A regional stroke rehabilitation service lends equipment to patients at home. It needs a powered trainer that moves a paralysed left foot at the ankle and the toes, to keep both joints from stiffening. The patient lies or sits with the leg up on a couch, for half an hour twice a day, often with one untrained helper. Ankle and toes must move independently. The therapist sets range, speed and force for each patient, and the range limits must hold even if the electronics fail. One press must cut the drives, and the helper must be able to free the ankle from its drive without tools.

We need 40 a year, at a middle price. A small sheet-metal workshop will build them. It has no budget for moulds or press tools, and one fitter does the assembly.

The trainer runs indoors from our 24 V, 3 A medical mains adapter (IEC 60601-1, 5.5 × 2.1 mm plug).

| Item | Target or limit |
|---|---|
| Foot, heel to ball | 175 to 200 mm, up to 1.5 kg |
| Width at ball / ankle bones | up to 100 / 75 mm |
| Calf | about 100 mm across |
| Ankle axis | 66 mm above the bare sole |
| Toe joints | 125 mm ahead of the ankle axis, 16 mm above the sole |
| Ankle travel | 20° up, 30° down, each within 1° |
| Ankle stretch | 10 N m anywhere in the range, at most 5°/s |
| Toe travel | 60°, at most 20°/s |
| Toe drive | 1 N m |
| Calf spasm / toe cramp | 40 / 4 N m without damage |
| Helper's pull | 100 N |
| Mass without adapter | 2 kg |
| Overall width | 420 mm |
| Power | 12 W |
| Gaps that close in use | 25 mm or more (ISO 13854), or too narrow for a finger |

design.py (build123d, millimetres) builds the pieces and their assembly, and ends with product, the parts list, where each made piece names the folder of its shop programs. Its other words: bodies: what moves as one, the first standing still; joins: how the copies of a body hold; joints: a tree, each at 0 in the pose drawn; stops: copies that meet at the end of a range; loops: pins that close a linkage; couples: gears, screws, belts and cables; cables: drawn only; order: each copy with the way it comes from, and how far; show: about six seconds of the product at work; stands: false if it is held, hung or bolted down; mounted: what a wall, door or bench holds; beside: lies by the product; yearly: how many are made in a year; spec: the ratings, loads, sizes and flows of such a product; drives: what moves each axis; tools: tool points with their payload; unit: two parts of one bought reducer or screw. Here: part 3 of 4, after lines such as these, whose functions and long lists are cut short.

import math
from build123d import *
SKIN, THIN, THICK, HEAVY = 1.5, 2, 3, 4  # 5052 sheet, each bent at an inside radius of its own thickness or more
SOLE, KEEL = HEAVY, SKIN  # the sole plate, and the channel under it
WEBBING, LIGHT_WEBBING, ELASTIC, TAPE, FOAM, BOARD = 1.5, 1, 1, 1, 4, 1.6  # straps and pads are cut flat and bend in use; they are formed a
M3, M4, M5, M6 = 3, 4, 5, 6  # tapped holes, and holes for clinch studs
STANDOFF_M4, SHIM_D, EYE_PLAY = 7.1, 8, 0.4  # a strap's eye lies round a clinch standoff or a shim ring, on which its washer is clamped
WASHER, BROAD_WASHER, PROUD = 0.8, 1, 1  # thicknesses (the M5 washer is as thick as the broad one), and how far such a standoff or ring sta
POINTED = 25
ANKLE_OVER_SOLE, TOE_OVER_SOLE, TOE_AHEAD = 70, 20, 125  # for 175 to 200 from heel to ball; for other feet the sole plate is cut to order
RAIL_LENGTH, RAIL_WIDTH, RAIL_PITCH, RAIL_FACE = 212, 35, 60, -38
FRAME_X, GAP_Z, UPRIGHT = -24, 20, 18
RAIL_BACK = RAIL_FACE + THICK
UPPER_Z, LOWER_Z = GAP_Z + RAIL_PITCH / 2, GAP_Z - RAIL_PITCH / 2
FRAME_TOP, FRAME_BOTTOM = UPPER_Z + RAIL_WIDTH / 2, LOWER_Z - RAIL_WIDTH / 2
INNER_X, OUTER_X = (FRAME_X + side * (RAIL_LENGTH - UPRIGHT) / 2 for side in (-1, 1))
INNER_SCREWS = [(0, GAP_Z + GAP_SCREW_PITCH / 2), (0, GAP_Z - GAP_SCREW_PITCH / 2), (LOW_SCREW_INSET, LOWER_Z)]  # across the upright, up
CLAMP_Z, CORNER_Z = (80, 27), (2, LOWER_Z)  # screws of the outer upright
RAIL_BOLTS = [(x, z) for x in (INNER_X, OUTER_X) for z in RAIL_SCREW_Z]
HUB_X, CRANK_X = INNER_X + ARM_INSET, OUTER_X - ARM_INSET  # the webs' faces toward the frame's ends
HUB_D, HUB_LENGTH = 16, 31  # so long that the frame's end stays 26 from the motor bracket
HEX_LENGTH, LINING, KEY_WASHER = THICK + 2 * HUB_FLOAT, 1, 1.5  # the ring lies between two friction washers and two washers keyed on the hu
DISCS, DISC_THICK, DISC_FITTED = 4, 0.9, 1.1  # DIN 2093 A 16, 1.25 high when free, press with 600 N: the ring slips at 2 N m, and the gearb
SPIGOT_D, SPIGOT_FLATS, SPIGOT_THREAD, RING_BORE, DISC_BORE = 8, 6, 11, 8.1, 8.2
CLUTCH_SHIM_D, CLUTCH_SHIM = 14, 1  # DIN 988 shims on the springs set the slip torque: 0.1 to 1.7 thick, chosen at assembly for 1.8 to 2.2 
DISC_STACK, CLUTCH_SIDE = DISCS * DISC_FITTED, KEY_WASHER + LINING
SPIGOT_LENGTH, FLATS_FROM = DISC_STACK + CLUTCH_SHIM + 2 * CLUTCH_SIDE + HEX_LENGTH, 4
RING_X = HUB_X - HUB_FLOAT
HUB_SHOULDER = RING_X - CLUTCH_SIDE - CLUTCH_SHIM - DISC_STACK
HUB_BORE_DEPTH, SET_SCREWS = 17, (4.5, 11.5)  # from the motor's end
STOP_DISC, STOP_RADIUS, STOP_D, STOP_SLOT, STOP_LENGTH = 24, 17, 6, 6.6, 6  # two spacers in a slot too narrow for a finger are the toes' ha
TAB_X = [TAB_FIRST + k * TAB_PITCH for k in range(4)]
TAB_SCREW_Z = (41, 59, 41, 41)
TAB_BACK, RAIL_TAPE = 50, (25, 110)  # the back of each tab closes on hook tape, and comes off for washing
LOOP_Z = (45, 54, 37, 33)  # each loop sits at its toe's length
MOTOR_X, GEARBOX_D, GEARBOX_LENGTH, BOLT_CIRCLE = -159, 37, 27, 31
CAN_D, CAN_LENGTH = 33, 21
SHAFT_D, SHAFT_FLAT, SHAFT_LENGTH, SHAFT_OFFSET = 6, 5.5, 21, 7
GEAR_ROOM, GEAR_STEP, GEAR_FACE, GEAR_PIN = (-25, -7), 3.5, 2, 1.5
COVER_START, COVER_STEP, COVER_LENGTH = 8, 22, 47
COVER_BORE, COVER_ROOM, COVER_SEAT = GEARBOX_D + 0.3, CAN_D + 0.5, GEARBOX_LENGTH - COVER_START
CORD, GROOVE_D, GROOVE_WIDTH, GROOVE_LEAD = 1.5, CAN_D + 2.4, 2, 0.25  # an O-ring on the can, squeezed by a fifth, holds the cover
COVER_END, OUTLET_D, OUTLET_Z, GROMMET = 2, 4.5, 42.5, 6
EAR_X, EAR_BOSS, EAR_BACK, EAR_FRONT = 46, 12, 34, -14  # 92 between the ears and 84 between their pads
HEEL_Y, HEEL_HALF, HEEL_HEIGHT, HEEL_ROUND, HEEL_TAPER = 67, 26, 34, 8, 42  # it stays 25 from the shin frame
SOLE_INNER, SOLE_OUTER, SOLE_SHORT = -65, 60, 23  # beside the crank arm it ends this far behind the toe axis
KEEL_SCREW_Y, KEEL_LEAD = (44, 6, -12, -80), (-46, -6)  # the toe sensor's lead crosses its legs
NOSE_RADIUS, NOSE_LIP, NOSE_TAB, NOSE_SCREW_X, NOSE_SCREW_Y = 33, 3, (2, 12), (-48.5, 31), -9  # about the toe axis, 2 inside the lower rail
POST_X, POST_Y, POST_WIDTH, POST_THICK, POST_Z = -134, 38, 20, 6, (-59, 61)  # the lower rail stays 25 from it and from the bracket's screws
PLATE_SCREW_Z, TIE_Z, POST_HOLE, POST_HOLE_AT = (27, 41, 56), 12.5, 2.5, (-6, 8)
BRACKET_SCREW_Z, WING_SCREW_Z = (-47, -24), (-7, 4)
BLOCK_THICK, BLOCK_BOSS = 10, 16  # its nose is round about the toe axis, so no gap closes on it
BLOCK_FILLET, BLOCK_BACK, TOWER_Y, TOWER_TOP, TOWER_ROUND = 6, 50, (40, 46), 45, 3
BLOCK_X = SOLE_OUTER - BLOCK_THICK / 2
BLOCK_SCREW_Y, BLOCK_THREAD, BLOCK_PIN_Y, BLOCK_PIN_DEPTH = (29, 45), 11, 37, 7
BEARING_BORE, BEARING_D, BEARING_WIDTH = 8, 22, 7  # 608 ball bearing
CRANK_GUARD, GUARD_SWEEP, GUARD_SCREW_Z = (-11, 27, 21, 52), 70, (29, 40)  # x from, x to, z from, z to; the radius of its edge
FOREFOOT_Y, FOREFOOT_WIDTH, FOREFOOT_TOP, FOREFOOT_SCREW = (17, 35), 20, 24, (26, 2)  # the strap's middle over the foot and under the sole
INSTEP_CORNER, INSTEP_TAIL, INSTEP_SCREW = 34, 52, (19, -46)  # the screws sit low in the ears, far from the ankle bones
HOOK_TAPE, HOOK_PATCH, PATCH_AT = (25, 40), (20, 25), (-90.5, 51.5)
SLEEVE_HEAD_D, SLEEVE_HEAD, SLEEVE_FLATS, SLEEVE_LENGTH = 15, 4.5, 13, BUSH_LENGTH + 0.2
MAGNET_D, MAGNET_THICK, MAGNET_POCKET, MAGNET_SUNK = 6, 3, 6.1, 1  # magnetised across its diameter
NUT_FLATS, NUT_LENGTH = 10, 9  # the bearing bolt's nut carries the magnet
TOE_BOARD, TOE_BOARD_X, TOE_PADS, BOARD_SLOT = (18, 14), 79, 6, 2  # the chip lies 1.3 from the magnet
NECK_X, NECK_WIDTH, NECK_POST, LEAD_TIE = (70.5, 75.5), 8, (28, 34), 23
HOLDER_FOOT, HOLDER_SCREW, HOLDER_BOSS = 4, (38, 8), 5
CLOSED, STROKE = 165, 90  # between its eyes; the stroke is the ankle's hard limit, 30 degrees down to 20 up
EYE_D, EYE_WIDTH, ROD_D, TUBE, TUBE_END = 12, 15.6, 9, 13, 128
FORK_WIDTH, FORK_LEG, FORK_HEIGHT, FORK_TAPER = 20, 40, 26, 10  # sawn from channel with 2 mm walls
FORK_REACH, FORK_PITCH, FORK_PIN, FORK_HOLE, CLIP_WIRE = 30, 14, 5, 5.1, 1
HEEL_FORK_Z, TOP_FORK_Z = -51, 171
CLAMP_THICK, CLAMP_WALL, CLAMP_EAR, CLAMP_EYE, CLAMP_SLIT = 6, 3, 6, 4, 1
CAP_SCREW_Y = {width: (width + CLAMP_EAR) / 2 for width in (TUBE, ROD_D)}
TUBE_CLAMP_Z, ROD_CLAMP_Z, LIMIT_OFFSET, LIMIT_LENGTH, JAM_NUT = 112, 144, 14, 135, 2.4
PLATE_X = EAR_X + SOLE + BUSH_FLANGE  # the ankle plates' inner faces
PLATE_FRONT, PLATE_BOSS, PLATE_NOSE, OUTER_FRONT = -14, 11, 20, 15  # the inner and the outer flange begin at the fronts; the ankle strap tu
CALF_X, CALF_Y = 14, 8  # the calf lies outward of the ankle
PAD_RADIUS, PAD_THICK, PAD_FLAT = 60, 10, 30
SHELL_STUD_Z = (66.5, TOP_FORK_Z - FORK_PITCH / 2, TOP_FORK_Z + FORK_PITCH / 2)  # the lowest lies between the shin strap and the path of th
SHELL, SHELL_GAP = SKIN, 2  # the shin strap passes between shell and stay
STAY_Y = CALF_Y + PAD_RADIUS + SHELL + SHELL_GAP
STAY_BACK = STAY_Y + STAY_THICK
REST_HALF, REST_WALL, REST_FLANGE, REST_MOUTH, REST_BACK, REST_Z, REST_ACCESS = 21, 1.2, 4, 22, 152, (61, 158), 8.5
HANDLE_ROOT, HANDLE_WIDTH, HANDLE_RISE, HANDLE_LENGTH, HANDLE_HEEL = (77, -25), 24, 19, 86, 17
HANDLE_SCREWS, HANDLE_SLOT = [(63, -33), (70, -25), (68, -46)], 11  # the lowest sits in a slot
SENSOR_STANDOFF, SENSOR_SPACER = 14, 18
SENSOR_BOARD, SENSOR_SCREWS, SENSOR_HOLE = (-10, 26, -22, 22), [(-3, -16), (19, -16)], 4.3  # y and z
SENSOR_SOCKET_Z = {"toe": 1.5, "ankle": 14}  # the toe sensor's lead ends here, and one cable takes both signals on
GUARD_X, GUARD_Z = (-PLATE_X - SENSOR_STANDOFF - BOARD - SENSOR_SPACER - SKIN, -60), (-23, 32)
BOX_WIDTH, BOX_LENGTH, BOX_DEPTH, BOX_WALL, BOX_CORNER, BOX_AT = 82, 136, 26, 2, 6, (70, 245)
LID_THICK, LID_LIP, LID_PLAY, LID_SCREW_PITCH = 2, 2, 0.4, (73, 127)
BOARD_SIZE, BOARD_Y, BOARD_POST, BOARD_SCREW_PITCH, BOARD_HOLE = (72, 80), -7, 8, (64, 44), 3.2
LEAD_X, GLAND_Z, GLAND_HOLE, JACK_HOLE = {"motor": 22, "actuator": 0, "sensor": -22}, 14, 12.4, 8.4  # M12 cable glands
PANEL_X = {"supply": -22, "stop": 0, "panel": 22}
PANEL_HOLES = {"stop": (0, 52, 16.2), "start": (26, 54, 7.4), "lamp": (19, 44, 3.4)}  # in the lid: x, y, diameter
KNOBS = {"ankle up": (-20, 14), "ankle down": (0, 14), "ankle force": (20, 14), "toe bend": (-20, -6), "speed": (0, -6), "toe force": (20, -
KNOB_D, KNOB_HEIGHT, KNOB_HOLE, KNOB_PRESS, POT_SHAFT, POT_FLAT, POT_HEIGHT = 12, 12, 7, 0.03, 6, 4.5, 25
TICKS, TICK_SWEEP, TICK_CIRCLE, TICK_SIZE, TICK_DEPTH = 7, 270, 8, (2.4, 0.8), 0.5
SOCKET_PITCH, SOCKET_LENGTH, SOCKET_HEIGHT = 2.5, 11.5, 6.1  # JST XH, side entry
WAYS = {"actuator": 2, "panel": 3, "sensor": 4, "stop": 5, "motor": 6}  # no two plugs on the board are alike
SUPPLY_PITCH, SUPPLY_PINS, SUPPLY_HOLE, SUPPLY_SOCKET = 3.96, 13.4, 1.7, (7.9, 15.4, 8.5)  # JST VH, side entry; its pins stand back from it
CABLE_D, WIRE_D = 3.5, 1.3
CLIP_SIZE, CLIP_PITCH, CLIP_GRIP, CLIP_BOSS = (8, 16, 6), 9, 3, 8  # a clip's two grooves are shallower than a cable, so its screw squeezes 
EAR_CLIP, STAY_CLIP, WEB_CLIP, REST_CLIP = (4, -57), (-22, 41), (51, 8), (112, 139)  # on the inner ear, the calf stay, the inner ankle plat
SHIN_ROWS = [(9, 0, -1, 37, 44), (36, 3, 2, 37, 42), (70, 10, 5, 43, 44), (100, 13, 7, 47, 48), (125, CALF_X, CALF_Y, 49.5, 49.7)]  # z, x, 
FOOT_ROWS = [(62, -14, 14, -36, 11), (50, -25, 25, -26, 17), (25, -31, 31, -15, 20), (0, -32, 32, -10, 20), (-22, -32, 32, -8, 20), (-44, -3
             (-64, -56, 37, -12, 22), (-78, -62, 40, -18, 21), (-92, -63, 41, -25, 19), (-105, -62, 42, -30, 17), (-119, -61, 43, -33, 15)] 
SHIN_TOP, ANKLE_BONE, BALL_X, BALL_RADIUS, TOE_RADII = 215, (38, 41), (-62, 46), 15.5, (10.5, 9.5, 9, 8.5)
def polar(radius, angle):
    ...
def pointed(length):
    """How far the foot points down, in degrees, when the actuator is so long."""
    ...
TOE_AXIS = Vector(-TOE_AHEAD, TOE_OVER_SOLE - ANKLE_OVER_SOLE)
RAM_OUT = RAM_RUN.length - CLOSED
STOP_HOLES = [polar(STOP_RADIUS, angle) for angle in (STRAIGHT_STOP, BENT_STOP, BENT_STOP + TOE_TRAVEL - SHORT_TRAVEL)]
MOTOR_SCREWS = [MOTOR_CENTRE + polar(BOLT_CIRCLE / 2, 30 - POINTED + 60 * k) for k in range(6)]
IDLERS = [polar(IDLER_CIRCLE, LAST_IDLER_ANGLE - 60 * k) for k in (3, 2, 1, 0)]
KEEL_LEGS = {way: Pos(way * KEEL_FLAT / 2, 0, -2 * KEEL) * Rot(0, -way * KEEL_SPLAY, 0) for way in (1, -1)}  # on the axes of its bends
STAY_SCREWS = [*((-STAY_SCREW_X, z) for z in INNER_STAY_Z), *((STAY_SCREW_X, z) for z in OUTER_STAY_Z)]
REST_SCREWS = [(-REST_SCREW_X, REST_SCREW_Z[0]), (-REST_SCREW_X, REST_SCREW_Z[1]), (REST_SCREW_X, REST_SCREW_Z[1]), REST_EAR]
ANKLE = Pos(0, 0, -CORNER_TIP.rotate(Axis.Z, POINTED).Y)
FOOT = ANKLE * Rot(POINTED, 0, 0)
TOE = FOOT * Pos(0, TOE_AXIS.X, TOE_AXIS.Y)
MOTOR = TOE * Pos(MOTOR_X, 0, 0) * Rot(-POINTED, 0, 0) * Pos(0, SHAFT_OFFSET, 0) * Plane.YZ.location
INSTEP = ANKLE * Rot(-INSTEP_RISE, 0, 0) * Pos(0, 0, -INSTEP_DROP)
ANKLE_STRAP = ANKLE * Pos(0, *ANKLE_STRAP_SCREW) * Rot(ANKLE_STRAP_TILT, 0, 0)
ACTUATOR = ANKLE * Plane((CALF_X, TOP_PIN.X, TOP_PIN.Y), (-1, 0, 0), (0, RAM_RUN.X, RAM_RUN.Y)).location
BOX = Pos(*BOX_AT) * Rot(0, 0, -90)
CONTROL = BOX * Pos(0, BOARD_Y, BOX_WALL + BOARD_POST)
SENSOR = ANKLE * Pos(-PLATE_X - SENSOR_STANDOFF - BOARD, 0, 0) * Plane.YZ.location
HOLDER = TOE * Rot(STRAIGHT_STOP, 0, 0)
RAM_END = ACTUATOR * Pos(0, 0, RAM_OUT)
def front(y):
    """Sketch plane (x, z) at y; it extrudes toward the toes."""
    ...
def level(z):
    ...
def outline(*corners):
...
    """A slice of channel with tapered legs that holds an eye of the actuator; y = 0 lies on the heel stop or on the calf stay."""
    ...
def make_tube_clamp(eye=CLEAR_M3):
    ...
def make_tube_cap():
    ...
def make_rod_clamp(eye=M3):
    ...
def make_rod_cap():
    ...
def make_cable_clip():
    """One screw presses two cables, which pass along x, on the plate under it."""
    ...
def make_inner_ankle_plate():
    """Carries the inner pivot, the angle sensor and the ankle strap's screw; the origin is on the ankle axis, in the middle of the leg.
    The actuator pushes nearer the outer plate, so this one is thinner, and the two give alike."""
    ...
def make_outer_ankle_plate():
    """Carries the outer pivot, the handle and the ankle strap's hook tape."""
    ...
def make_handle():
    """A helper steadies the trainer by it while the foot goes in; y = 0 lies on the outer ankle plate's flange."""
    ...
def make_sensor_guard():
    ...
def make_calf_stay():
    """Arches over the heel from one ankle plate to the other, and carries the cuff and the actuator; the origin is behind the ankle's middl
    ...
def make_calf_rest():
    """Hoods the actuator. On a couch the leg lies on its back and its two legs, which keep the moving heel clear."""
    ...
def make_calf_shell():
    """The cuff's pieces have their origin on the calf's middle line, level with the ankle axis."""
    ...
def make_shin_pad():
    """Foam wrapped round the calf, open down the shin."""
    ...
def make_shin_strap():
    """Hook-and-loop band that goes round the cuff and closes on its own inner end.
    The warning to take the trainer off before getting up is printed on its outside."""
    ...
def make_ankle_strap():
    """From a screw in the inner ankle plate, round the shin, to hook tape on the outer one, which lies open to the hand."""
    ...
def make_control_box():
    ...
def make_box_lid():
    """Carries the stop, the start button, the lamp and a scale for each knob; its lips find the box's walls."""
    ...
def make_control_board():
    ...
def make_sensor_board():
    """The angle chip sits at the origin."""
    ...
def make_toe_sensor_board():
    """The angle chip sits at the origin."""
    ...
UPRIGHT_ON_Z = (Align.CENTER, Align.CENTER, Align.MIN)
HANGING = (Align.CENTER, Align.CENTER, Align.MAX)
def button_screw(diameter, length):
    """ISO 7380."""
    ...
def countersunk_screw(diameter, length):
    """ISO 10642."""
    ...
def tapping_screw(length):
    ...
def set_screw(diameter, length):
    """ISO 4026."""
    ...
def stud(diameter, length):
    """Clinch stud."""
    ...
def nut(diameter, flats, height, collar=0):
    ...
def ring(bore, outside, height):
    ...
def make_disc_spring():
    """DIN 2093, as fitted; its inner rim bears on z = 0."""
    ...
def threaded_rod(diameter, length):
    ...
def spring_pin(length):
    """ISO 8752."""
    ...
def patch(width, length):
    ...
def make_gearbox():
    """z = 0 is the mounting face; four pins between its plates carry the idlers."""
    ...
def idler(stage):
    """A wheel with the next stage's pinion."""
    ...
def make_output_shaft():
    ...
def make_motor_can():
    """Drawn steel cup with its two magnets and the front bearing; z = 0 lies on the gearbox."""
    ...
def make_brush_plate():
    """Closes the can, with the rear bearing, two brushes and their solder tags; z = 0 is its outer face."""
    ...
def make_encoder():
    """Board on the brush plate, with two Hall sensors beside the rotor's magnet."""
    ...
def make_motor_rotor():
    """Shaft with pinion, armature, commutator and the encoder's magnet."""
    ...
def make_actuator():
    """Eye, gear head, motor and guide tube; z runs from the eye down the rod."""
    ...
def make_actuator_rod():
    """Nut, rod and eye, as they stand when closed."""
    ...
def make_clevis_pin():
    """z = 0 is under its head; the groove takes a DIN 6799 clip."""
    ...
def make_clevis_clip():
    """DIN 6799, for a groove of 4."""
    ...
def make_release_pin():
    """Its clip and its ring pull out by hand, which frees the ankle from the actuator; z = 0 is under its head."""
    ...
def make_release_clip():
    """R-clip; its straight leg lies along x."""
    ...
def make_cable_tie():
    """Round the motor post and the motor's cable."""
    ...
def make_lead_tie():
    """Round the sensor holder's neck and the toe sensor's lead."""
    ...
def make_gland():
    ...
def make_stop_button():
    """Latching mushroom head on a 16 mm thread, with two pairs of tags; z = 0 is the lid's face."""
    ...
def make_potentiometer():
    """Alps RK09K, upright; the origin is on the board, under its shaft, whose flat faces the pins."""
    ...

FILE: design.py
def make_knob():
    """Pushed on a flatted shaft, whose end lies at z = 0; a groove is its pointer."""
    grip = 7
    with BuildPart() as knob:
        revolve(turned((0, -grip), (KNOB_D / 2, -grip), (KNOB_D / 2 - 0.5, KNOB_HEIGHT - grip, 1), (0, KNOB_HEIGHT - grip)), Axis.Z)
        with BuildSketch():
            Circle((POT_SHAFT - KNOB_PRESS) / 2)
            with Locations((0, POT_SHAFT / 2 - POT_FLAT)):
                Rectangle(POT_SHAFT, POT_SHAFT, align=(Align.CENTER, Align.MAX), mode=Mode.SUBTRACT)
        extrude(amount=-grip, mode=Mode.SUBTRACT)
        with Locations((0, 0, KNOB_HEIGHT - grip)):
            Box(TICK_SIZE[1], KNOB_D / 2, 2 * TICK_DEPTH, align=(Align.CENTER, Align.MIN, Align.CENTER), mode=Mode.SUBTRACT)
    return knob.part


def make_start_button():
    with BuildPart() as button:
        revolve(turned((0, -14), (4.75, -14), (4.75, -LID_THICK), (3.5, -LID_THICK), (3.5, 3), (2, 3), (2, 8, 0.8), (0, 8)), Axis.Z)
        with Locations((0, 0, -14)), GridLocations(4, 0, 2, 1):
            Box(2, 0.6, 5.1, align=HANGING)
    return button.part


def make_lamp():
    with BuildPart() as lamp:
        revolve(turned((0, 0), (1.9, 0), (1.9, 1), (1.5, 1), (1.5, 5.15, 1.4), (0, 5.15)), Axis.Z)
        with GridLocations(2.5, 0, 2, 1):
            Box(0.5, 0.5, 4, align=HANGING)
    return lamp.part


def make_supply_jack():
    """Takes a 5.5 x 2.1 barrel plug."""
    with BuildPart() as jack:
        revolve(turned((0, -9), (3.25, -9), (3.25, -8), (4, -8), (4, 0), (5, 0), (5, 2), (2.8, 2), (2.8, -7), (1, -7), (1, 0), (0, 0)), Axis.Z)
        with Locations((0, 0, -9)), GridLocations(4, 0, 2, 1):
            Box(0.5, 2.5, 4, align=HANGING)
    return jack.part


def plug_body(ways, play=0):
    with BuildSketch(Plane.XZ) as body:
        with Locations((0, SOCKET_HEIGHT / 2)):
            Rectangle(ways * SOCKET_PITCH + 0.6 + play, 4.1 + play)
        with Locations((0, SOCKET_HEIGHT / 2 + 2.2)):
            Rectangle(1.2 + play, 0.8)  # key
    return body.sketch


def socket(ways):
    """JST XH side-entry header; the origin is under the middle of its mouth, which faces +y."""
    with BuildPart() as header:
        Box(ways * SOCKET_PITCH + 2.4, SOCKET_LENGTH, SOCKET_HEIGHT, align=(Align.CENTER, Align.MAX, Align.MIN))
        extrude(plug_body(ways, 0.1), 6, mode=Mode.SUBTRACT)
    return header.part


def plug(ways):
    with BuildPart() as housing:
        extrude(Pos(0, 2, 0) * plug_body(ways), 8)
    return housing.part


def supply_plug_body(play=0):
    width, _, height = SUPPLY_SOCKET
    with BuildSketch(Plane.XZ) as body:
        with Locations((0, height / 2)):
            Rectangle(width - 1.6 + play, height - 3 + play)
        with Locations((0, height - 1.2)):
            Rectangle(3 + play, 0.8)  # key
    return body.sketch


def make_supply_socket():
    with BuildPart() as header:
        Box(*SUPPLY_SOCKET, align=(Align.CENTER, Align.MAX, Align.MIN))
        extrude(supply_plug_body(0.1), 6, mode=Mode.SUBTRACT)
    return header.part


def make_supply_plug():
    with BuildPart() as housing:
        extrude(Pos(0, 2, 0) * supply_plug_body(), 8)
    return housing.part


def make_shin():
    calf = PAD_RADIUS - PAD_THICK - 0.1
    with BuildPart() as shin:
        for z, x, y, width, depth in SHIN_ROWS:
            with BuildSketch(level(z)), Locations((x, y)):
                Ellipse(width, depth)
        loft()
        with BuildSketch(level(SHIN_ROWS[-1][0])), Locations((CALF_X, CALF_Y)):
            Circle(calf)
        extrude(amount=SHIN_TOP - SHIN_ROWS[-1][0])
        Cylinder(ANKLE_BONE[1] + 0.5, 100, rotation=(0, 90, 0), mode=Mode.SUBTRACT)
    return shin.part


def make_foot():
    sole, (half, radius) = FOAM - ANKLE_OVER_SOLE, ANKLE_BONE
    with BuildPart() as foot:
        for y, x0, x1, top, corner in FOOT_ROWS:
            with BuildSketch(front(y)), Locations(((x0 + x1) / 2, (top + sole) / 2)):
                RectangleRounded(x1 - x0, top - sole, corner)
        loft()
        revolve(outline((-half, 0), (half, 0), (half, radius, 30), (-half, radius, 30)), Axis.X)
        with Locations((0, TOE_AXIS.X, TOE_AXIS.Y)):
            Cylinder(BALL_RADIUS + 0.3, 140, rotation=(0, 90, 0), mode=Mode.SUBTRACT)
    return foot.part


def make_toes():
    inner, outer = BALL_X
    with BuildPart() as toes:
        revolve(outline((inner, 0), (outer, 0), (outer, BALL_RADIUS, 12), (inner, BALL_RADIUS, 12)), Axis.X)
        for x, z, radius in zip(TAB_X, LOOP_Z, TOE_RADII):
            root, tip = Vector(x, -4, 5), Vector(x, RAIL_BACK + TAPE + 2 * ELASTIC + radius + 0.1, z + 3)
            length = (tip - root).length + radius
            revolve(Plane(root, (1, 0, 0), tip - root).location * turned((0, 0), (radius, 0), (radius, length, radius - 0.1), (0, length)), Axis(root, tip - root))
    return toes.part


# ---- Placing helpers
X, Y, Z = Vector(1, 0, 0), Vector(0, 1, 0), Vector(0, 0, 1)


def at(x, y, z, way):
    """A place whose z axis points that way."""
    return Plane((x, y, z), Y if way.X else X, way).location


def point(frame, x=0, y=0, z=0):
    return [round(v, 3) for v in (frame * Pos(x, y, z)).position]


def heading(frame, way):
    return [round(v, 5) for v in (frame * Pos(way.normalized())).position - frame.position]


UPRIGHT_FACE, ARM_BACK, SOLE_UNDER = RAIL_FACE - THIN, RAIL_BACK + THICK, -TOE_OVER_SOLE - SOLE
INNER_BOLTS = [(INNER_X + x, z) for x, z in INNER_SCREWS]
PIVOTS = [ANKLE * at(-EAR_X - SOLE, 0, 0, -X), ANKLE * at(EAR_X + SOLE, 0, 0, X)]
STOPS = [TOE * at(SOLE_OUTER, hole.X, hole.Y, X) for hole in STOP_HOLES[:2]]
FORKS = [FOOT * Pos(CALF_X, HEEL_Y + SOLE, HEEL_FORK_Z), ANKLE * Pos(CALF_X, STAY_BACK, TOP_FORK_Z)]
FORK_SCREW_Z = (-FORK_PITCH / 2, FORK_PITCH / 2)

ANCHORS = [FOOT * at(-EAR_X, *INSTEP_SCREW, X), FOOT * at(EAR_X, *INSTEP_SCREW, -X), ANKLE_STRAP * at(-PLATE_X - THICK, 0, 0, -X),
           TOE * at(SOLE_OUTER - BLOCK_THICK, *FOREFOOT_SCREW, -X)]  # of the tongue and the instep, ankle and forefoot straps
IDLER_PLACES = [MOTOR * Pos(pin.X, pin.Y, GEAR_ROOM[0] + 0.2 + k * GEAR_STEP) for k, pin in enumerate(IDLERS)]
STAY_SEATS = [ANKLE * at(x, STAY_BACK + (THICK if x < 0 else HEAVY), z, Y) for x, z in STAY_SCREWS]
CUFF = ANKLE * Pos(CALF_X, CALF_Y, 0)
PANEL = {name: BOX * Pos(x, y, BOX_DEPTH + LID_THICK) for name, (x, y, _) in PANEL_HOLES.items()}
JACK = BOX * at(PANEL_X["supply"], BOX_LENGTH / 2, GLAND_Z, Y)
GLANDS = {name: BOX * at(x, -BOX_LENGTH / 2, GLAND_Z, -Y) * Rot(0, 0, 30) for name, x in LEAD_X.items()}
POTS = [CONTROL * Pos(x, y, BOARD) for x, y in KNOBS.values()]
SOCKETS = {name: CONTROL * Pos(x, BOARD_SIZE[1] / 2, BOARD) for name, x in PANEL_X.items()}
SOCKETS |= {name: CONTROL * Pos(x, -BOARD_SIZE[1] / 2, BOARD) * Rot(0, 0, 180) for name, x in LEAD_X.items()}
SOCKETS |= {name: SENSOR * Pos(SENSOR_BOARD[1], z, BOARD) * Rot(0, 0, -90) for name, z in SENSOR_SOCKET_Z.items()}
CLIPS = [FOOT * at(-EAR_X - SOLE, *EAR_CLIP, -X), ANKLE * at(-PLATE_X - THICK, *WEB_CLIP, -X), ANKLE * at(STAY_CLIP[0], STAY_BACK, STAY_CLIP[1], Y) * Rot(0, 0, -90),
         ANKLE * at(CALF_X - REST_HALF - REST_WALL, *REST_CLIP, -X)]
CLUTCH = TOE * at(HUB_SHOULDER, 0, 0, X)
DISC_PLACES = [CLUTCH * Pos(0, 0, (k + k % 2) * DISC_FITTED) * Rot(180 * (k % 2), 0, 0) for k in range(DISCS)]
KEEL_PLACE = FOOT * Pos(0, 0, -ANKLE_OVER_SOLE - SOLE)
KEEL_GROMMETS = [KEEL_PLACE * leg * at(way * (3 * KEEL - GROMMET) / 2, *KEEL_LEAD, X * way) for way, leg in KEEL_LEGS.items()]
KEEL_SCREWS = [KEEL_PLACE * at(0, y, -KEEL, -Z) for y in KEEL_SCREW_Y]
TOE_SENSOR = HOLDER * at(TOE_BOARD_X + BOARD, 0, 0, -X)
CLAMPS = {TUBE: ACTUATOR * Pos(0, 0, TUBE_CLAMP_Z), ROD_D: RAM_END * Pos(0, 0, ROD_CLAMP_Z)}
LIMIT_NUT_Z = [ROD_CLAMP_Z - JAM_NUT, *(TUBE_CLAMP_Z + CLAMP_THICK + k * JAM_NUT for k in (1, 0)), *(TUBE_CLAMP_Z - STROKE - k * JAM_NUT for k in (1, 2))]  # the rod's lock nut, then the two pairs


def corners(pitch):
    return [(sx * pitch[0] / 2, sy * pitch[1] / 2) for sx in (-1, 1) for sy in (-1, 1)]


if __name__ == "__main__":
    m3_nut, m4_nut = nut(M3, 5.5, 2.4, 1.6), nut(M4, 7, 3.2, 1.8)
    m4_washer, broad_washer = ring(4.3, 9, WASHER), ring(4.3, 12, BROAD_WASHER)
    tab_standoff, strap_standoff, standoff = (ring(M4, STANDOFF_M4, length) for length in (THICK + PROUD, HEAVY + PROUD, SENSOR_STANDOFF))
    m4 = {length: button_screw(M4, length) for length in (5, 6, 8, 10, 14, 16, 30)}
    toe_tab, toe_loop, rail_spacer, pivot_sleeve, pivot_bush = make_toe_tab(), make_toe_loop(), make_rail_spacer(), make_pivot_sleeve(), make_pivot_bush()
    rail_screw, motor_screw, hub_set_screw, pivot_stud, shell_stud = countersunk_screw(M3, 12), button_screw(M3, 8), set_screw(M5, 5), stud(M5, 10), stud(M4, 18)
    pin, sensor_spacer, hook_tape, cable_clip = spring_pin(10), ring(4.3, 8, SENSOR_SPACER), patch(*HOOK_TAPE), make_cable_clip()
    fork, fork_screw, ear_pad, stop_spacer = make_fork(), countersunk_screw(M4, 12), make_ear_pad(), ring(4.3, STOP_D, STOP_LENGTH)
    gland, gland_nut, plastic_screw, potentiometer, knob = make_gland(), nut(12, 17, 5), tapping_screw(9.5), make_potentiometer(), make_knob()
    sockets, plugs = ({name: shape(ways) for name, ways in WAYS.items()} for shape in (socket, plug))
    disc_spring, key_washer, lining, magnet = make_disc_spring(), make_key_washer(), ring(DISC_BORE, HUB_D, LINING), Cylinder(MAGNET_D / 2, MAGNET_THICK, align=UPRIGHT_ON_Z)
    grommet, shell_spacer, jam_nut = ring(CABLE_D, OUTLET_D + 0.2, GROMMET), ring(4.3, 8, SHELL_GAP), nut(M3, 5.5, JAM_NUT)
    clip_screw, cap_screw = button_screw(M3, 10), button_screw(M3, 16)
    assembly = Compound(children=[
        TOE * Pos(FRAME_X, RAIL_FACE, UPPER_Z) * make_upper_rail(),  # Upper rail-1
        TOE * Pos(FRAME_X, RAIL_FACE, LOWER_Z) * make_lower_rail(),  # Lower rail-1
        TOE * Pos(INNER_X, RAIL_FACE, 0) * make_inner_upright(),  # Inner upright-1
        TOE * Pos(OUTER_X, RAIL_FACE, 0) * make_outer_upright(),  # Outer upright-1
        TOE * Pos(OUTER_X, UPRIGHT_FACE, 0) * make_corner_foot(),  # Corner foot-1
        TOE * Pos(INNER_X, RAIL_FACE, GAP_Z) * make_packer(),  # Packer-1
        *[TOE * at(OUTER_X, RAIL_FACE, z, Y) * rail_spacer for z in CLAMP_Z],  # Rail spacer
        TOE * Pos(INNER_X, 0, 0) * make_hub_arm(),  # Hub arm-1
        TOE * Pos(OUTER_X, 0, 0) * make_crank_arm(),  # Crank arm-1
        *[TOE * at(x, RAIL_FACE, z, -Y) * rail_screw for x, z in RAIL_BOLTS],  # Rail screw
        *[TOE * at(x, ARM_BACK, z, Y) * m3_nut for x, z in RAIL_BOLTS],  # Rail nut
        *[TOE * at(x, RAIL_FACE - THICK, z, -Y) * m4[16] for x, z in INNER_BOLTS],  # Upright screw
        *[TOE * at(OUTER_X, UPRIGHT_FACE, z, -Y) * m4[14] for z in CLAMP_Z],  # Frame screw
        *[TOE * at(OUTER_X, UPRIGHT_FACE - THIN, z, -Y) * m4[16] for z in CORNER_Z],  # Corner screw
        *[TOE * at(x, ARM_BACK, z, Y) * m4_nut for x, z in INNER_BOLTS + [(OUTER_X, z) for z in CLAMP_Z + CORNER_Z]],  # Frame nut
        TOE * at(INNER_X, RAIL_FACE - THICK, GAP_Z, -Y) * pin,  # Spring pin-1
        CLUTCH * make_hub(),  # Hub-1
        *[place * disc_spring for place in DISC_PLACES],  # Disc spring
        CLUTCH * Pos(0, 0, DISC_STACK) * ring(RING_BORE, CLUTCH_SHIM_D, CLUTCH_SHIM),  # Clutch shim-1
        *[CLUTCH * Pos(0, 0, z) * key_washer for z in (DISC_STACK + CLUTCH_SHIM, SPIGOT_LENGTH - KEY_WASHER)],  # Key washer
        *[TOE * at(x, 0, 0, X) * lining for x in (RING_X - LINING, RING_X + HEX_LENGTH)],  # Friction washer
        TOE * at(RING_X, 0, 0, X) * make_clutch_ring(),  # Clutch ring-1
        CLUTCH * Pos(0, 0, SPIGOT_LENGTH) * broad_washer,  # Hub washer-1
        CLUTCH * Pos(0, 0, SPIGOT_LENGTH + BROAD_WASHER) * m4[10],  # Hub screw-1
        *[TOE * at(HUB_SHOULDER - HUB_LENGTH + z, 0, SHAFT_D / 2 - SHAFT_FLAT - 5, -Z) * hub_set_screw for z in SET_SCREWS],  # Set screw
        TOE * at(CRANK_X - THICK, 0, 0, -X) * make_bearing_sleeve(),  # Bearing sleeve-1
        TOE * at(SOLE_OUTER, 0, 0, -X) * ring(BEARING_BORE, 12.5, BEARING_WIDTH),  # Bearing inner ring-1
        TOE * at(SOLE_OUTER - BEARING_WIDTH, 0, 0, -X) * ring(5.3, 10, BROAD_WASHER),  # Bearing washer-1
        TOE * at(SOLE_OUTER - BEARING_WIDTH - BROAD_WASHER, 0, 0, -X) * button_screw(M5, 20),  # Bearing bolt-1
        TOE * at(CRANK_X, 0, 0, X) * make_magnet_nut(),  # Magnet nut-1
        *[TOE * Pos(x, RAIL_FACE, FRAME_TOP) * toe_tab for x in TAB_X[:1] + TAB_X[2:]],  # Toe tab
        TOE * Pos(TAB_X[1], RAIL_FACE, FRAME_TOP) * make_long_toe_tab(),  # Long toe tab-1
        *[TOE * at(x, RAIL_BACK, z, -Y) * tab_standoff for x, z in zip(TAB_X, TAB_SCREW_Z)],  # Tab standoff
        *[TOE * at(x, RAIL_FACE - PROUD, z, -Y) * broad_washer for x, z in zip(TAB_X, TAB_SCREW_Z)],  # Tab washer
        *[TOE * at(x, RAIL_FACE - PROUD - BROAD_WASHER, z, -Y) * m4[5] for x, z in zip(TAB_X, TAB_SCREW_Z)],  # Tab screw
        *[TOE * Pos(x, RAIL_BACK + TAPE + ELASTIC, z) * toe_loop for x, z in zip(TAB_X, LOOP_Z)],  # Toe loop
        TOE * at(sum(TAB_X) / len(TAB_X), RAIL_BACK, UPPER_Z, Y) * Rot(0, 0, 90) * patch(*RAIL_TAPE),  # Rail tape-1
        FOOT * make_sole_plate(),  # Sole plate-1
        KEEL_PLACE * make_keel(),  # Keel-1
        *[place * broad_washer for place in KEEL_SCREWS],  # Keel washer
        *[place * Pos(0, 0, BROAD_WASHER) * m4[6] for place in KEEL_SCREWS],  # Keel screw
        TOE * make_sole_nose(),  # Sole nose-1
        *[TOE * at(x, NOSE_SCREW_Y, SOLE_UNDER - NOSE_TAB[0], -Z) * m4[6] for x in NOSE_SCREW_X],  # Nose screw
        FOOT * Pos(0, 0, -ANKLE_OVER_SOLE) * make_sole_pad(),  # Sole pad-1
        FOOT * Pos(0, HEEL_Y, -ANKLE_OVER_SOLE) * make_heel_pad(),  # Heel pad-1
        *[FOOT * Pos(x, 0, 0) * ear_pad for x in (-EAR_X, EAR_X - FOAM)],  # Ear pad
        TOE * Pos(POST_X, POST_Y, 0) * make_motor_post(),  # Motor post-1
        *[TOE * at(POST_X, POST_Y + POST_THICK + SOLE, z, Y) * m4_washer for z in WING_SCREW_Z],  # Wing washer
        *[TOE * at(POST_X, POST_Y + POST_THICK + SOLE + WASHER, z, Y) * m4[10] for z in WING_SCREW_Z],  # Wing screw
        TOE * Pos(MOTOR_X, 0, 0) * make_motor_bracket(),  # Motor bracket-1
        *[TOE * at(POST_X, POST_Y - THICK, z, -Y) * broad_washer for z in BRACKET_SCREW_Z],  # Bracket washer
        *[TOE * at(POST_X, POST_Y - THICK - BROAD_WASHER, z, -Y) * m4[10] for z in BRACKET_SCREW_Z],  # Bracket screw
        MOTOR * make_gearbox(),  # Gearbox-1
        TOE * at(MOTOR_X, 0, 0, X) * make_output_shaft(),  # Output shaft-1
        IDLER_PLACES[0] * idler(0),  # First idler-1
        IDLER_PLACES[1] * idler(1),  # Second idler-1
        IDLER_PLACES[2] * idler(2),  # Third idler-1
        IDLER_PLACES[3] * idler(3),  # Fourth idler-1
        MOTOR * Pos(0, 0, -GEARBOX_LENGTH) * make_motor_can(),  # Motor can-1
        MOTOR * Pos(0, 0, -GEARBOX_LENGTH - CAN_LENGTH) * make_brush_plate(),  # Brush plate-1
        MOTOR * Pos(0, 0, -GEARBOX_LENGTH - CAN_LENGTH) * make_encoder(),  # Encoder-1
        MOTOR * Pos(0, 0, -GEARBOX_LENGTH) * make_motor_rotor(),  # Motor rotor-1
        MOTOR * Pos(0, 0, -GEARBOX_LENGTH - GROOVE_WIDTH + CORD / 2) * Torus((CAN_D + CORD) / 2, CORD / 2),  # Cover ring-1
        MOTOR * Pos(0, 0, -COVER_START) * make_motor_cover(),  # Motor cover-1
        *[place * grommet for place in (MOTOR * at(COVER_ROOM / 2 - 1, 0, -COVER_START - OUTLET_Z, X), *KEEL_GROMMETS)],  # Grommet
        *[TOE * at(MOTOR_X + THICK, p.X, p.Y, X) * motor_screw for p in MOTOR_SCREWS],  # Motor screw
        TOE * Pos(POST_X, POST_Y, 0) * make_strap_plate(),  # Strap plate-1
        *[TOE * at(POST_X, POST_Y - SKIN, z, -Y) * m4[8] for z in PLATE_SCREW_Z],  # Plate screw
        TOE * Pos(POST_X, POST_Y, TIE_Z) * make_cable_tie(),  # Cable tie-1
        TOE * Pos(SOLE_OUTER, 0, 0) * make_bearing_block(),  # Bearing block-1
        TOE * at(SOLE_OUTER, 0, 0, -X) * ring(13.1, BEARING_D, BEARING_WIDTH),  # Bearing outer ring-1
        *[TOE * at(BLOCK_X, y, SOLE_UNDER, -Z) * m4[10] for y in BLOCK_SCREW_Y],  # Block screw
        TOE * at(BLOCK_X, BLOCK_PIN_Y, SOLE_UNDER, -Z) * pin,  # Spring pin-2
        *[place * stop_spacer for place in STOPS],  # Stop spacer
        *[place * Pos(0, 0, STOP_LENGTH) * m4[14] for place in STOPS],  # Stop screw
        TOE * Pos(BLOCK_X, TOWER_Y[0], 0) * make_crank_guard(),  # Crank guard-1
        *[TOE * at(BLOCK_X, TOWER_Y[0] - SKIN, z, -Y) * m4[8] for z in GUARD_SCREW_Z],  # Guard screw
        HOLDER * make_sensor_holder(),  # Sensor holder-1
        HOLDER * at(SOLE_OUTER + HOLDER_FOOT, *HOLDER_SCREW, X) * m4[10],  # Holder screw-1
        TOE_SENSOR * make_toe_sensor_board(),  # Toe sensor board-1
        HOLDER * Pos(0, LEAD_TIE, 0) * make_lead_tie(),  # Lead tie-1
        TOE * Plane.XZ.location * make_forefoot_strap(),  # Forefoot strap-1
        ANCHORS[3] * ring(M4 + 0.1, SHIM_D, PROUD),  # Shim ring-1
        ANCHORS[3] * Pos(0, 0, PROUD + BROAD_WASHER) * m4[10],  # Forefoot screw-1
        TOE * Pos(0, POST_Y - SKIN - TAPE, 0) * make_side_strap(),  # Side strap-1
        INSTEP * make_instep_strap(),  # Instep strap-1
        INSTEP * make_instep_tongue(),  # Instep tongue-1
        *[place * Pos(0, 0, -HEAVY) * strap_standoff for place in ANCHORS[:2]],  # Strap standoff
        ANCHORS[2] * Pos(0, 0, -THICK) * tab_standoff,  # Ankle strap standoff-1
        *[place * Pos(0, 0, PROUD) * broad_washer for place in ANCHORS],  # Strap washer
        *[place * Pos(0, 0, PROUD + BROAD_WASHER) * m4[5] for place in ANCHORS[:3]],  # Strap screw
        TOE * Pos(SOLE_INNER + 4 + HOOK_TAPE[1] / 2, SOLE_SHORT + HOOK_TAPE[0] / 2, SOLE_UNDER - TAPE) * Rot(0, 0, 90) * hook_tape,  # Hook tape-1
        ANKLE_STRAP * at(PLATE_X + HEAVY, 0, 0, X) * Rot(0, 0, 90) * hook_tape,  # Hook tape-2
        TOE * at(PATCH_AT[0], POST_Y - SKIN, PATCH_AT[1], -Y) * patch(*HOOK_PATCH),  # Hook patch-1
        *[place * Pos(0, 0, -SOLE) * pivot_stud for place in PIVOTS],  # Pivot stud
        *[place * pivot_sleeve for place in PIVOTS],  # Pivot sleeve
        *[place * pivot_bush for place in PIVOTS],  # Pivot bush
        PIVOTS[0] * Pos(0, 0, SLEEVE_LENGTH + SLEEVE_HEAD - MAGNET_SUNK) * magnet,  # Magnet-1
        TOE * at(CRANK_X + NUT_LENGTH - MAGNET_SUNK, 0, 0, X) * magnet,  # Magnet-2
        ANKLE * make_inner_ankle_plate(),  # Inner ankle plate-1
        ANKLE * make_outer_ankle_plate(),  # Outer ankle plate-1
        ANKLE * Pos(0, OUTER_FRONT - 2 * HEAVY, 0) * make_handle(),  # Handle-1
        *[ANKLE * at(x, OUTER_FRONT - 3 * HEAVY, z, -Y) * m4[14] for x, z in HANDLE_SCREWS],  # Handle screw
        *[ANKLE * at(x, OUTER_FRONT - HEAVY, z, Y) * Rot(0, 0, 30) * m4_nut for x, z in HANDLE_SCREWS],  # Handle nut
        *[ANKLE * at(-PLATE_X, y, z, -X) * standoff for y, z in SENSOR_SCREWS],  # Standoff
        SENSOR * make_sensor_board(),  # Sensor board-1
        *[ANKLE * at(GUARD_X[0] + SKIN, y, z, X) * sensor_spacer for y, z in SENSOR_SCREWS],  # Sensor spacer
        ANKLE * make_sensor_guard(),  # Sensor guard-1
        *[ANKLE * at(GUARD_X[0], y, z, -X) * m4[30] for y, z in SENSOR_SCREWS],  # Sensor screw
        ANKLE * Pos(0, STAY_Y, 0) * make_calf_stay(),  # Calf stay-1
        *[place * broad_washer for place in STAY_SEATS],  # Stay washer
        *[place * Pos(0, 0, BROAD_WASHER) * m4[10] for place in STAY_SEATS],  # Stay screw
        CUFF * make_calf_shell(),  # Calf shell-1
        *[CUFF * at(0, PAD_RADIUS, z, Y) * shell_stud for z in SHELL_STUD_Z],  # Shell stud
        *[CUFF * at(0, PAD_RADIUS + SHELL, z, Y) * shell_spacer for z in SHELL_STUD_Z],  # Shell spacer
        *[ANKLE * at(CALF_X, STAY_BACK + fork_wall, z, Y) * m4_nut for z, fork_wall in zip(SHELL_STUD_Z, (0, THIN, THIN))],  # Shell nut
        CUFF * make_shin_pad(),  # Shin pad-1
        CUFF * make_shin_strap(),  # Shin strap-1
        ANKLE_STRAP * make_ankle_strap(),  # Ankle strap-1
        *[place * fork for place in FORKS],  # Fork
        *[FORKS[0] * at(0, -SOLE, z, -Y) * fork_screw for z in FORK_SCREW_Z],  # Fork screw
        *[FORKS[0] * at(0, THIN, z, Y) * m4_nut for z in FORK_SCREW_Z],  # Fork nut
        ACTUATOR * make_actuator(),  # Actuator-1
        RAM_END * make_actuator_rod(),  # Actuator rod-1
        CLAMPS[TUBE] * make_tube_clamp(),  # Tube clamp-1
        CLAMPS[TUBE] * Rot(0, 0, 180) * make_tube_cap(),  # Tube cap-1
        CLAMPS[ROD_D] * make_rod_clamp(),  # Rod clamp-1
        CLAMPS[ROD_D] * Rot(0, 0, 180) * make_rod_cap(),  # Rod cap-1
        *[place * at(width / 2 + CLAMP_WALL, way * CAP_SCREW_Y[width], CLAMP_THICK / 2, X) * cap_screw for width, place in CLAMPS.items() for way in (-1, 1)],  # Cap screw
        RAM_END * Pos(-LIMIT_OFFSET, 0, ROD_CLAMP_Z + CLAMP_THICK) * threaded_rod(M3, LIMIT_LENGTH),  # Stop rod-1
        *[RAM_END * Pos(-LIMIT_OFFSET, 0, z) * jam_nut for z in LIMIT_NUT_Z],  # Stop nut
        FORKS[1] * at(FORK_WIDTH / 2, FORK_REACH, 0, X) * make_clevis_pin(),  # Clevis pin-1
        FORKS[1] * at(-FORK_WIDTH / 2 - 0.2, FORK_REACH, 0, -X) * make_clevis_clip(),  # Clevis clip-1
        FORKS[0] * at(FORK_WIDTH / 2, FORK_REACH, 0, X) * make_release_pin(),  # Release pin-1
        FORKS[0] * at(-FORK_WIDTH / 2 - CLIP_WIRE, FORK_REACH, 0, X) * make_release_clip(),  # Release clip-1
        ANKLE * Pos(CALF_X, 0, 0) * make_calf_rest(),  # Calf rest-1
        *[ANKLE * at(CALF_X + x, STAY_BACK + REST_FLANGE, z, Y) * m4[8] for x, z in REST_SCREWS],  # Rest screw
        *[place * cable_clip for place in CLIPS],  # Cable clip
        *[place * Pos(0, 0, CLIP_SIZE[2]) * clip_screw for place in CLIPS[:3]],  # Clip screw
        CLIPS[3] * Pos(0, 0, CLIP_SIZE[2]) * tapping_screw(13),  # Rest clip screw-1
        BOX * make_control_box(),  # Control box-1
        CONTROL * make_control_board(),  # Control board-1
        *[CONTROL * Pos(x, y, BOARD) * plastic_screw for x, y in corners(BOARD_SCREW_PITCH)],  # Board screw
        SOCKETS["supply"] * make_supply_socket(),  # Supply socket-1
        SOCKETS["actuator"] * sockets["actuator"],  # Two-way socket-1
        *[SOCKETS[name] * sockets["panel"] for name in ("panel", "toe")],  # Three-way socket
        *[SOCKETS[name] * sockets["sensor"] for name in ("sensor", "ankle")],  # Four-way socket
        SOCKETS["stop"] * sockets["stop"],  # Five-way socket-1
        SOCKETS["motor"] * sockets["motor"],  # Six-way socket-1
        SOCKETS["supply"] * make_supply_plug(),  # Supply plug-1
        SOCKETS["actuator"] * plugs["actuator"],  # Two-way plug-1
        *[SOCKETS[name] * plugs["panel"] for name in ("panel", "toe")],  # Three-way plug
        *[SOCKETS[name] * plugs["sensor"] for name in ("sensor", "ankle")],  # Four-way plug
        SOCKETS["stop"] * plugs["stop"],  # Five-way plug-1
        SOCKETS["motor"] * plugs["motor"],  # Six-way plug-1
        *[place * potentiometer for place in POTS],  # Potentiometer
        *[place * Pos(0, 0, POT_HEIGHT) * knob for place in POTS],  # Knob
        PANEL["stop"] * make_stop_button(),  # Stop button-1
        PANEL["stop"] * Pos(0, 0, -LID_THICK - 3) * nut(16, 19, 3),  # Stop button nut-1
        PANEL["start"] * make_start_button(),  # Start button-1
        PANEL["start"] * nut(7, 10, 1.8),  # Start button nut-1
        JACK * make_supply_jack(),  # Supply jack-1
        JACK * Pos(0, 0, -BOX_WALL - 2) * nut(8, 10, 2),  # Jack nut-1
        PANEL["lamp"] * Pos(0, 0, -LID_THICK - 1) * make_lamp(),  # Lamp-1
        *[place * gland for place in GLANDS.values()],  # Gland
        *[place * Pos(0, 0, -BOX_WALL - 5) * gland_nut for place in GLANDS.values()],  # Gland nut
        BOX * Pos(0, 0, BOX_DEPTH) * make_box_lid(),  # Box lid-1
        *[BOX * Pos(x, y, BOX_DEPTH + LID_THICK) * plastic_screw for x, y in corners(LID_SCREW_PITCH)],  # Lid screw
        ANKLE * make_shin(),  # Shin-1
        FOOT * make_foot(),  # Foot-1
        TOE * make_toes(),  # Toes-1
    ])


# ---- Product
def made(name, material, finish):
    return {name: {"folder": name.lower().replace(" ", "_"), "material": material, "finish": finish}}


def standard(size, *names):
    return {name: {"bought": size, **({"finish": "stainless steel"} if size.startswith("ISO") else {})} for name in names}


def unit(name, bought, finish, material, grams, **more):
    return {name: {"bought": bought, "finish": finish, "material": material, "grams": grams, **more}}


def thread(male, diameter, pitch, start, end, x=0, y=0):
    return {"male": male, "d": diameter, "pitch": pitch, "from": [x, y, start], "to": [x, y, end]}

def copies(name, count, first=1):
    return [f"{name}-{k}" for k in range(first, first + count)]


def put(names, way=None, travel=30, **more):
    return {"put": [names] if isinstance(names, str) else names, **({"from": list(way), "travel": travel} if way else {}), **more}


def via(body, frame, place, way):
    return [body, point(frame, *place), heading(frame, Vector(way))]


def gripped(body, clip, groove, way=1):
    """A cable's run through a clip's groove, 1 or -1."""
    return [via(body, CLIPS[clip], (end * way * (CLIP_SIZE[0] / 2 + 1), groove * CLIP_PITCH / 2, CLIP_GRIP / 2), X * way) for end in (-1, 1)]


def leads(place, tags, way, name, ways):
    """Wires from a panel part's tags to their ways of a plug, red and black in turn."""
    pitch, height = (SUPPLY_PITCH, SUPPLY_SOCKET[2]) if name == "supply" else (SOCKET_PITCH, SOCKET_HEIGHT)
    return [{"d": WIRE_D, "finish": ("red plastic", "black plastic")[k % 2], "through": [via("shin", place, tag, way), via("shin", SOCKETS[name], (n * pitch, 2, height / 2), -Y)]}
            for k, (tag, n) in enumerate(zip(tags, ways))]


def to_hand(name):
    """A lead's run from behind the calf, through its gland, to its plug."""
    x, y = BOX_AT[0] - BOX_LENGTH / 2 - 45, BOX_AT[1] - LEAD_X[name]
    return [via("shin", Pos(), (x, y, 40), (-0.3, 0, -1)), via("shin", GLANDS[name], (0, 0, 22), -Z), via("shin", GLANDS[name], (0, 0, -8), -Z), via("shin", SOCKETS[name], (0, 2, SOCKET_HEIGHT / 2), -Y)]


SHEET, BAR, SOLID, BARE, WHITE = "aluminium 5052-H32", "aluminium 6063-T6", "aluminium 6061-T6", "aluminium", "#e4e0e2 fabric"
BRASS, BRONZE, STAINLESS, STAINLESS_SHEET, ACETAL = "brass C360", "phosphor bronze", "stainless steel 303", "stainless steel 304", "acetal (POM)"
GEARMOTOR = "JGB37-520 DC motor 24 V 8 W with Hall encoder and spur gearbox 506:1, 13.5 rpm, 1 N m continuous, 3 N m for moments"
RAM = "linear actuator 24 V 5 W, DC motor with self-locking lead screw and end switches, stroke 90, 150 N at 6 mm/s, holds 500 N"
SIZES = {"Two-way": 2, "Three-way": 3, "Four-way": 4, "Five-way": 5, "Six-way": 6}
AHEAD, BEHIND, UP, DOWN = (heading(FOOT, way) for way in (-Y, Y, Z, -Z))
INWARD, OUTWARD, FORWARD, BACKWARD, ABOVE, BELOW = -X, X, -Y, Y, Z, -Z
STROKE_RANGE = [-RAM_OUT, STROKE - RAM_OUT]
ANKLE_RANGE = [pointed(CLOSED + STROKE) - POINTED, pointed(CLOSED) - POINTED]
STATOR = ["Motor can-1", "Brush plate-1", "Encoder-1"]
IDLER_NAMES = ["First idler", "Second idler", "Third idler", "Fourth idler"]
TRAIN = [("rotor", "Motor rotor-1", MOTOR * Pos(0, 0, -GEARBOX_LENGTH)), *[(name.lower(), f"{name}-1", place) for name, place in zip(IDLER_NAMES, IDLER_PLACES)], ("toes", "Output shaft-1", TOE)]
FRAME_SCREWS = [*copies("Upright screw", 3), *copies("Frame screw", 2), *copies("Corner screw", 2)]
GRIP = (HANDLE_ROOT[0] + 40, OUTER_FRONT - 21, HANDLE_ROOT[1] + 14)  # the middle of the handle
BOARD_SOCKETS = [f"{size} socket-1" for size in ("Supply", *SIZES)]
SENSOR_SOCKETS = ["Three-way socket-2", "Four-way socket-2"]
TABS = ["Toe tab-1", "Long toe tab-1", "Toe tab-2", "Toe tab-3"]

product = {
    "name": "Powered ankle and toe trainer",
    "yearly": 40,
    "pieces": {
        **{k: v for name in ("Inner upright", "Outer upright", "Corner foot", "Packer", "Hub arm", "Crank arm", "Sole plate", "Motor bracket", "Strap plate", "Crank guard",
                             "Inner ankle plate", "Outer ankle plate", "Handle", "Sensor guard", "Calf shell", "Keel", "Tube clamp", "Tube cap", "Rod clamp", "Rod cap") for k, v in made(name, SHEET, BARE).items()},
        **{k: v for name in ("Upper rail", "Lower rail", "Motor post", "Fork") for k, v in made(name, BAR, BARE).items()},
        **{k: v for name in ("Bearing block", "Rail spacer", "Calf stay", "Magnet nut") for k, v in made(name, SOLID, BARE).items()},
        **{k: v for name in ("Toe tab", "Long toe tab", "Toe loop", "Forefoot strap", "Side strap", "Instep strap", "Instep tongue", "Ankle strap", "Shin strap") for k, v in made(name, "fabric", WHITE).items()},
        **made("Hub", BRASS, "brass"),
        **made("Clutch ring", STAINLESS, "stainless steel"),
        **made("Key washer", STAINLESS_SHEET, "stainless steel"),
        **made("Bearing sleeve", STAINLESS, "stainless steel"),
        **made("Pivot sleeve", STAINLESS, "stainless steel"),
        **made("Pivot bush", BRONZE, "bronze"),
        **made("Motor cover", ACETAL, "black plastic"),
        **made("Shin pad", "foam", "#a39e8e foam"),
        **made("Sole pad", "foam", "black foam"),
        **made("Heel pad", "foam", "black foam"),
        **made("Ear pad", "foam", "black foam"),
        **made("Calf rest", "PA12", "dark grey plastic"),
        **{k: v for name in ("Sole nose", "Sensor holder", "Cable clip") for k, v in made(name, "PA12", "dark grey plastic").items()},
        **made("Control box", "PA12", "dark grey plastic"),
        **made("Box lid", "PA12", "dark grey plastic"),
        **made("Control board", "FR4", "green plastic"),
        **made("Sensor board", "FR4", "green plastic"),
        **made("Toe sensor board", "FR4", "green plastic"),
        # Every thread in metal that has no nylon-insert nut gets medium thread locker: screws, set screws, pivot sleeves and magnet nut. The range stop's nuts are jammed instead.
        **standard("ISO7380 M3x8", "Motor screw"),
        **standard("ISO7380 M3x10", "Clip screw"),
        **standard("ISO7380 M3x16", "Cap screw"),
        **standard("ISO7380 M4x5", "Tab screw", "Strap screw"),
        **standard("ISO7380 M4x6", "Keel screw", "Nose screw"),
        **standard("ISO7380 M4x8", "Plate screw", "Rest screw", "Guard screw"),
        **standard("ISO7380 M4x10", "Wing screw", "Bracket screw", "Block screw", "Forefoot screw", "Stay screw", "Hub screw", "Holder screw"),
        **standard("ISO7380 M4x14", "Frame screw", "Handle screw", "Stop screw"),
        **standard("ISO7380 M4x16", "Upright screw", "Corner screw"),
        **standard("ISO7380 M4x30", "Sensor screw"),
        **standard("ISO7380 M5x20", "Bearing bolt"),
        **standard("ISO10642 M3x12", "Rail screw"),
        **standard("ISO10642 M4x12", "Fork screw"),
        "Set screw": {"bought": "ISO4026 M5x5", "finish": "blackened steel"},
        **standard("TAPPING 2.9x9.5", "Board screw", "Lid screw"),
        **standard("TAPPING 2.9x13", "Rest clip screw"),
        "Stop rod": {"bought": f"ROD M3x{LIMIT_LENGTH}", "finish": "stainless steel"},
        **standard("ISO10511 M3", "Rail nut"),
        **standard("ISO10511 M4", "Frame nut", "Handle nut", "Shell nut", "Fork nut"),
        **standard("ISO4032 M3", "Stop nut"),
        **standard("ISO7089 M4", "Wing washer"),
        **standard("ISO7089 M5", "Bearing washer"),
        **standard("STUD M5x10", "Pivot stud"),
        **standard("STUD M4x18", "Shell stud"),
        **standard("STANDOFF M4x14", "Standoff"),
        **standard("STANDOFF M4x5", "Strap standoff"),
        **standard("STANDOFF M4x4", "Tab standoff", "Ankle strap standoff"),
        **standard("BEARING 608", "Bearing inner ring", "Bearing outer ring"),
        **standard("ORING 33x1.5", "Cover ring"),
        **standard("MAGNET 6x3", "Magnet"),
        **standard("DIN6799 4", "Clevis clip"),
        **standard("GLAND M12", "Gland"),
        **standard("JACK 5.5x2.1", "Supply jack"),
        **standard("LED 3", "Lamp"),
        **{k: v for name in ("Tab washer", "Strap washer", "Bracket washer", "Stay washer", "Keel washer", "Hub washer") for k, v in unit(name, "ISO 7093 M4 broad washer", "zinc steel", "steel", 0.8).items()},
        **unit("Disc spring", "DIN 2093 A 16 disc spring 16 x 8.2 x 0.9, free height 1.25", "blackened steel", "spring steel", 1),
        **unit("Clutch shim", "DIN 988 shim washer 8 x 14 x 1", "steel", "steel", 0.8),
        **unit("Friction washer", "fibre friction washer 8.2 x 16 x 1", "dark grey plastic", "phenolic laminate", 0.2),
        **unit("Shell spacer", "aluminium spacer 4.3 x 8 x 2", BARE, "aluminium", 0.2),
        **unit("Shim ring", "DIN 988 shim washer 4 x 8 x 1", "steel", "steel", 0.3),
        **unit("Spring pin", "ISO 8752 spring pin 5 x 10", "stainless steel", "steel", 1),
        **unit("Sensor spacer", "aluminium spacer 4.3 x 8 x 18", BARE, "aluminium", 1.7),
        **unit("Stop spacer", "stainless spacer 4.3 x 6 x 6", "stainless steel", "stainless steel", 0.7),
        **unit("Clevis pin", "stainless clevis pin 5 x 22 with groove", "stainless steel", "stainless steel", 4),
        **unit("Release pin", "clevis pin 5 x 25 with pull ring and cross hole", "stainless steel", "stainless steel", 6),
        **unit("Release clip", "R-clip 1 x 20", "stainless steel", "stainless steel", 0.3),
        **unit("Actuator", RAM, "black plastic", "aluminium", 90),
        **unit("Actuator rod", RAM, BARE, "aluminium", 20),
        **unit("Grommet", "rubber sleeve grommet for 3.5 cable", "black rubber", "rubber", 0.1),
        **unit("Gearbox", GEARMOTOR, "zinc steel", "steel", 92, threads=[thread(False, M3, 0.5, 0, -6, *list(polar(BOLT_CIRCLE / 2, 30 + 60 * k))[:2]) for k in range(6)]),
        **unit("Output shaft", GEARMOTOR, "steel", "steel", 13),
        **{k: v for name in IDLER_NAMES for k, v in unit(name, GEARMOTOR, "steel", "steel", 3).items()},
        **unit("Motor can", GEARMOTOR, "zinc steel", "steel", 41),
        **unit("Brush plate", GEARMOTOR, "black plastic", "PA6", 4),
        **unit("Encoder", GEARMOTOR, "green plastic", "FR4", 2),
        **unit("Motor rotor", GEARMOTOR, "copper", "steel", 38),
        **unit("Hook tape", "self-adhesive hook tape 25 x 40", WHITE, "fabric", 0.5),
        **unit("Rail tape", "self-adhesive hook tape 25 x 110", WHITE, "fabric", 1.3),
        **unit("Hook patch", "self-adhesive hook tape 20 x 25", WHITE, "fabric", 0.2),
        **unit("Cable tie", "cable tie 3.6 x 100", "black plastic", "PA6", 0.4),
        **unit("Lead tie", "cable tie 2.5 x 100", "black plastic", "PA6", 0.2),
        **unit("Stop button", "16 mm emergency stop switch, latching, two normally closed contacts, 3 A 30 V", "red plastic", "PA6", 12, threads=[thread(True, 16, 1, -9, 0)]),
        **unit("Stop button nut", "M16 x 1 panel nut", "black plastic", "PA6", 0.5, threads=[thread(False, 16, 1, 0, 3)]),
        **unit("Potentiometer", "Alps RK09K potentiometer 10k, upright, flatted shaft", "black plastic", "PA6", 1.7),
        **unit("Knob", "push-on knob 12 for a flatted 6 mm shaft", "light grey plastic", "ABS", 1),
        **unit("Start button", "7 mm push button switch, momentary, normally open, 0.5 A 30 V", "green plastic", "PA6", 2, threads=[thread(True, 7, 0.75, -LID_THICK, 3)]),
        **unit("Start button nut", "M7 x 0.75 panel nut", "zinc steel", "steel", 0.6, threads=[thread(False, 7, 0.75, 0, 1.8)]),
        **unit("Jack nut", "M8 x 1 panel nut", "zinc steel", "steel", 0.6, threads=[thread(False, 8, 1, 0, 2)]),
        **unit("Gland nut", "M12 x 1.5 lock nut", "grey plastic", "PA6", 0.8, threads=[thread(False, 12, 1.5, 0, 5)]),
        **unit("Supply socket", "JST S2P-VH header 10 A", "white plastic", "PA6", 1),
        **unit("Supply plug", "JST VHR-2N plug 10 A", "white plastic", "PA6", 0.8),
        **{k: v for size, ways in SIZES.items() for k, v in unit(f"{size} socket", f"JST S{ways}B-XH-A header 3 A", "white plastic", "PA6", (2 + ways) / 10).items()},
        **{k: v for size, ways in SIZES.items() for k, v in unit(f"{size} plug", f"JST XHP-{ways} plug 3 A", "white plastic", "PA6", (1 + ways) / 10).items()},
        **unit("Shin", "foam dummy leg, shin", "#d29a6e plastic", "foam", 45, prop=True),
        **unit("Foot", "foam dummy leg, foot in a toe sock", "#55a0c8 fabric", "foam", 25, prop=True),
        **unit("Toes", "foam dummy leg, toes in a toe sock", "#55a0c8 fabric", "foam", 5, prop=True),
    },
    "bodies": {
        "shin": ["Calf stay-1"],
        "foot": ["Sole plate-1", "Sole pad-1", "Heel pad-1", *copies("Ear pad", 2), "Motor post-1", *copies("Wing washer", 2), *copies("Wing screw", 2),
                 "Motor bracket-1", *copies("Bracket washer", 2), *copies("Bracket screw", 2), "Gearbox-1", *STATOR, "Cover ring-1", "Motor cover-1", *copies("Grommet", 3),
                 *copies("Motor screw", 6), "Strap plate-1", *copies("Plate screw", 3), "Cable tie-1", "Cable clip-1", "Clip screw-1", "Bearing block-1", "Bearing outer ring-1", *copies("Block screw", 2), "Spring pin-2",
                 "Crank guard-1", *copies("Guard screw", 2), "Forefoot strap-1", "Shim ring-1", "Strap washer-4", "Forefoot screw-1", "Side strap-1", "Instep strap-1", "Instep tongue-1",
                 *copies("Strap standoff", 2), *copies("Strap washer", 2), *copies("Strap screw", 2), "Hook tape-1", "Hook patch-1",
                 *copies("Stop spacer", 2), *copies("Stop screw", 2), "Fork-1", *copies("Fork screw", 2), *copies("Fork nut", 2), "Release pin-1", "Release clip-1",
                 *copies("Pivot stud", 2), *copies("Pivot sleeve", 2), "Magnet-1", "Keel-1", *copies("Keel washer", 4), *copies("Keel screw", 4), "Sole nose-1", *copies("Nose screw", 2),
                 "Sensor holder-1", "Holder screw-1", "Toe sensor board-1", "Lead tie-1", "Foot-1"],
        "toe frame": ["Upper rail-1", "Lower rail-1", "Inner upright-1", "Outer upright-1", "Corner foot-1", "Packer-1", *copies("Rail spacer", 2), "Hub arm-1", "Crank arm-1", *copies("Rail screw", 4),
                      *copies("Rail nut", 4), *FRAME_SCREWS, *copies("Frame nut", 7), "Spring pin-1", "Hub-1", "Hub washer-1", "Hub screw-1", *copies("Set screw", 2),
                      "Output shaft-1", "Bearing sleeve-1", "Bearing inner ring-1", "Bearing washer-1", "Bearing bolt-1", "Magnet nut-1", "Magnet-2", *TABS, *copies("Tab standoff", 4), *copies("Tab washer", 4), *copies("Tab screw", 4),
                      *copies("Toe loop", 4), "Rail tape-1", *copies("Disc spring", DISCS), "Clutch shim-1", *copies("Key washer", 2), *copies("Friction washer", 2), "Clutch ring-1", "Toes-1"],
        "actuator": ["Actuator-1", "Tube clamp-1", "Tube cap-1", *copies("Cap screw", 2)],
        "rod": ["Actuator rod-1", "Rod clamp-1", "Rod cap-1", *copies("Cap screw", 2, 3), "Stop rod-1", *copies("Stop nut", 5)],
        **{body: [gear] for body, gear, _ in TRAIN[:-1]},
    },
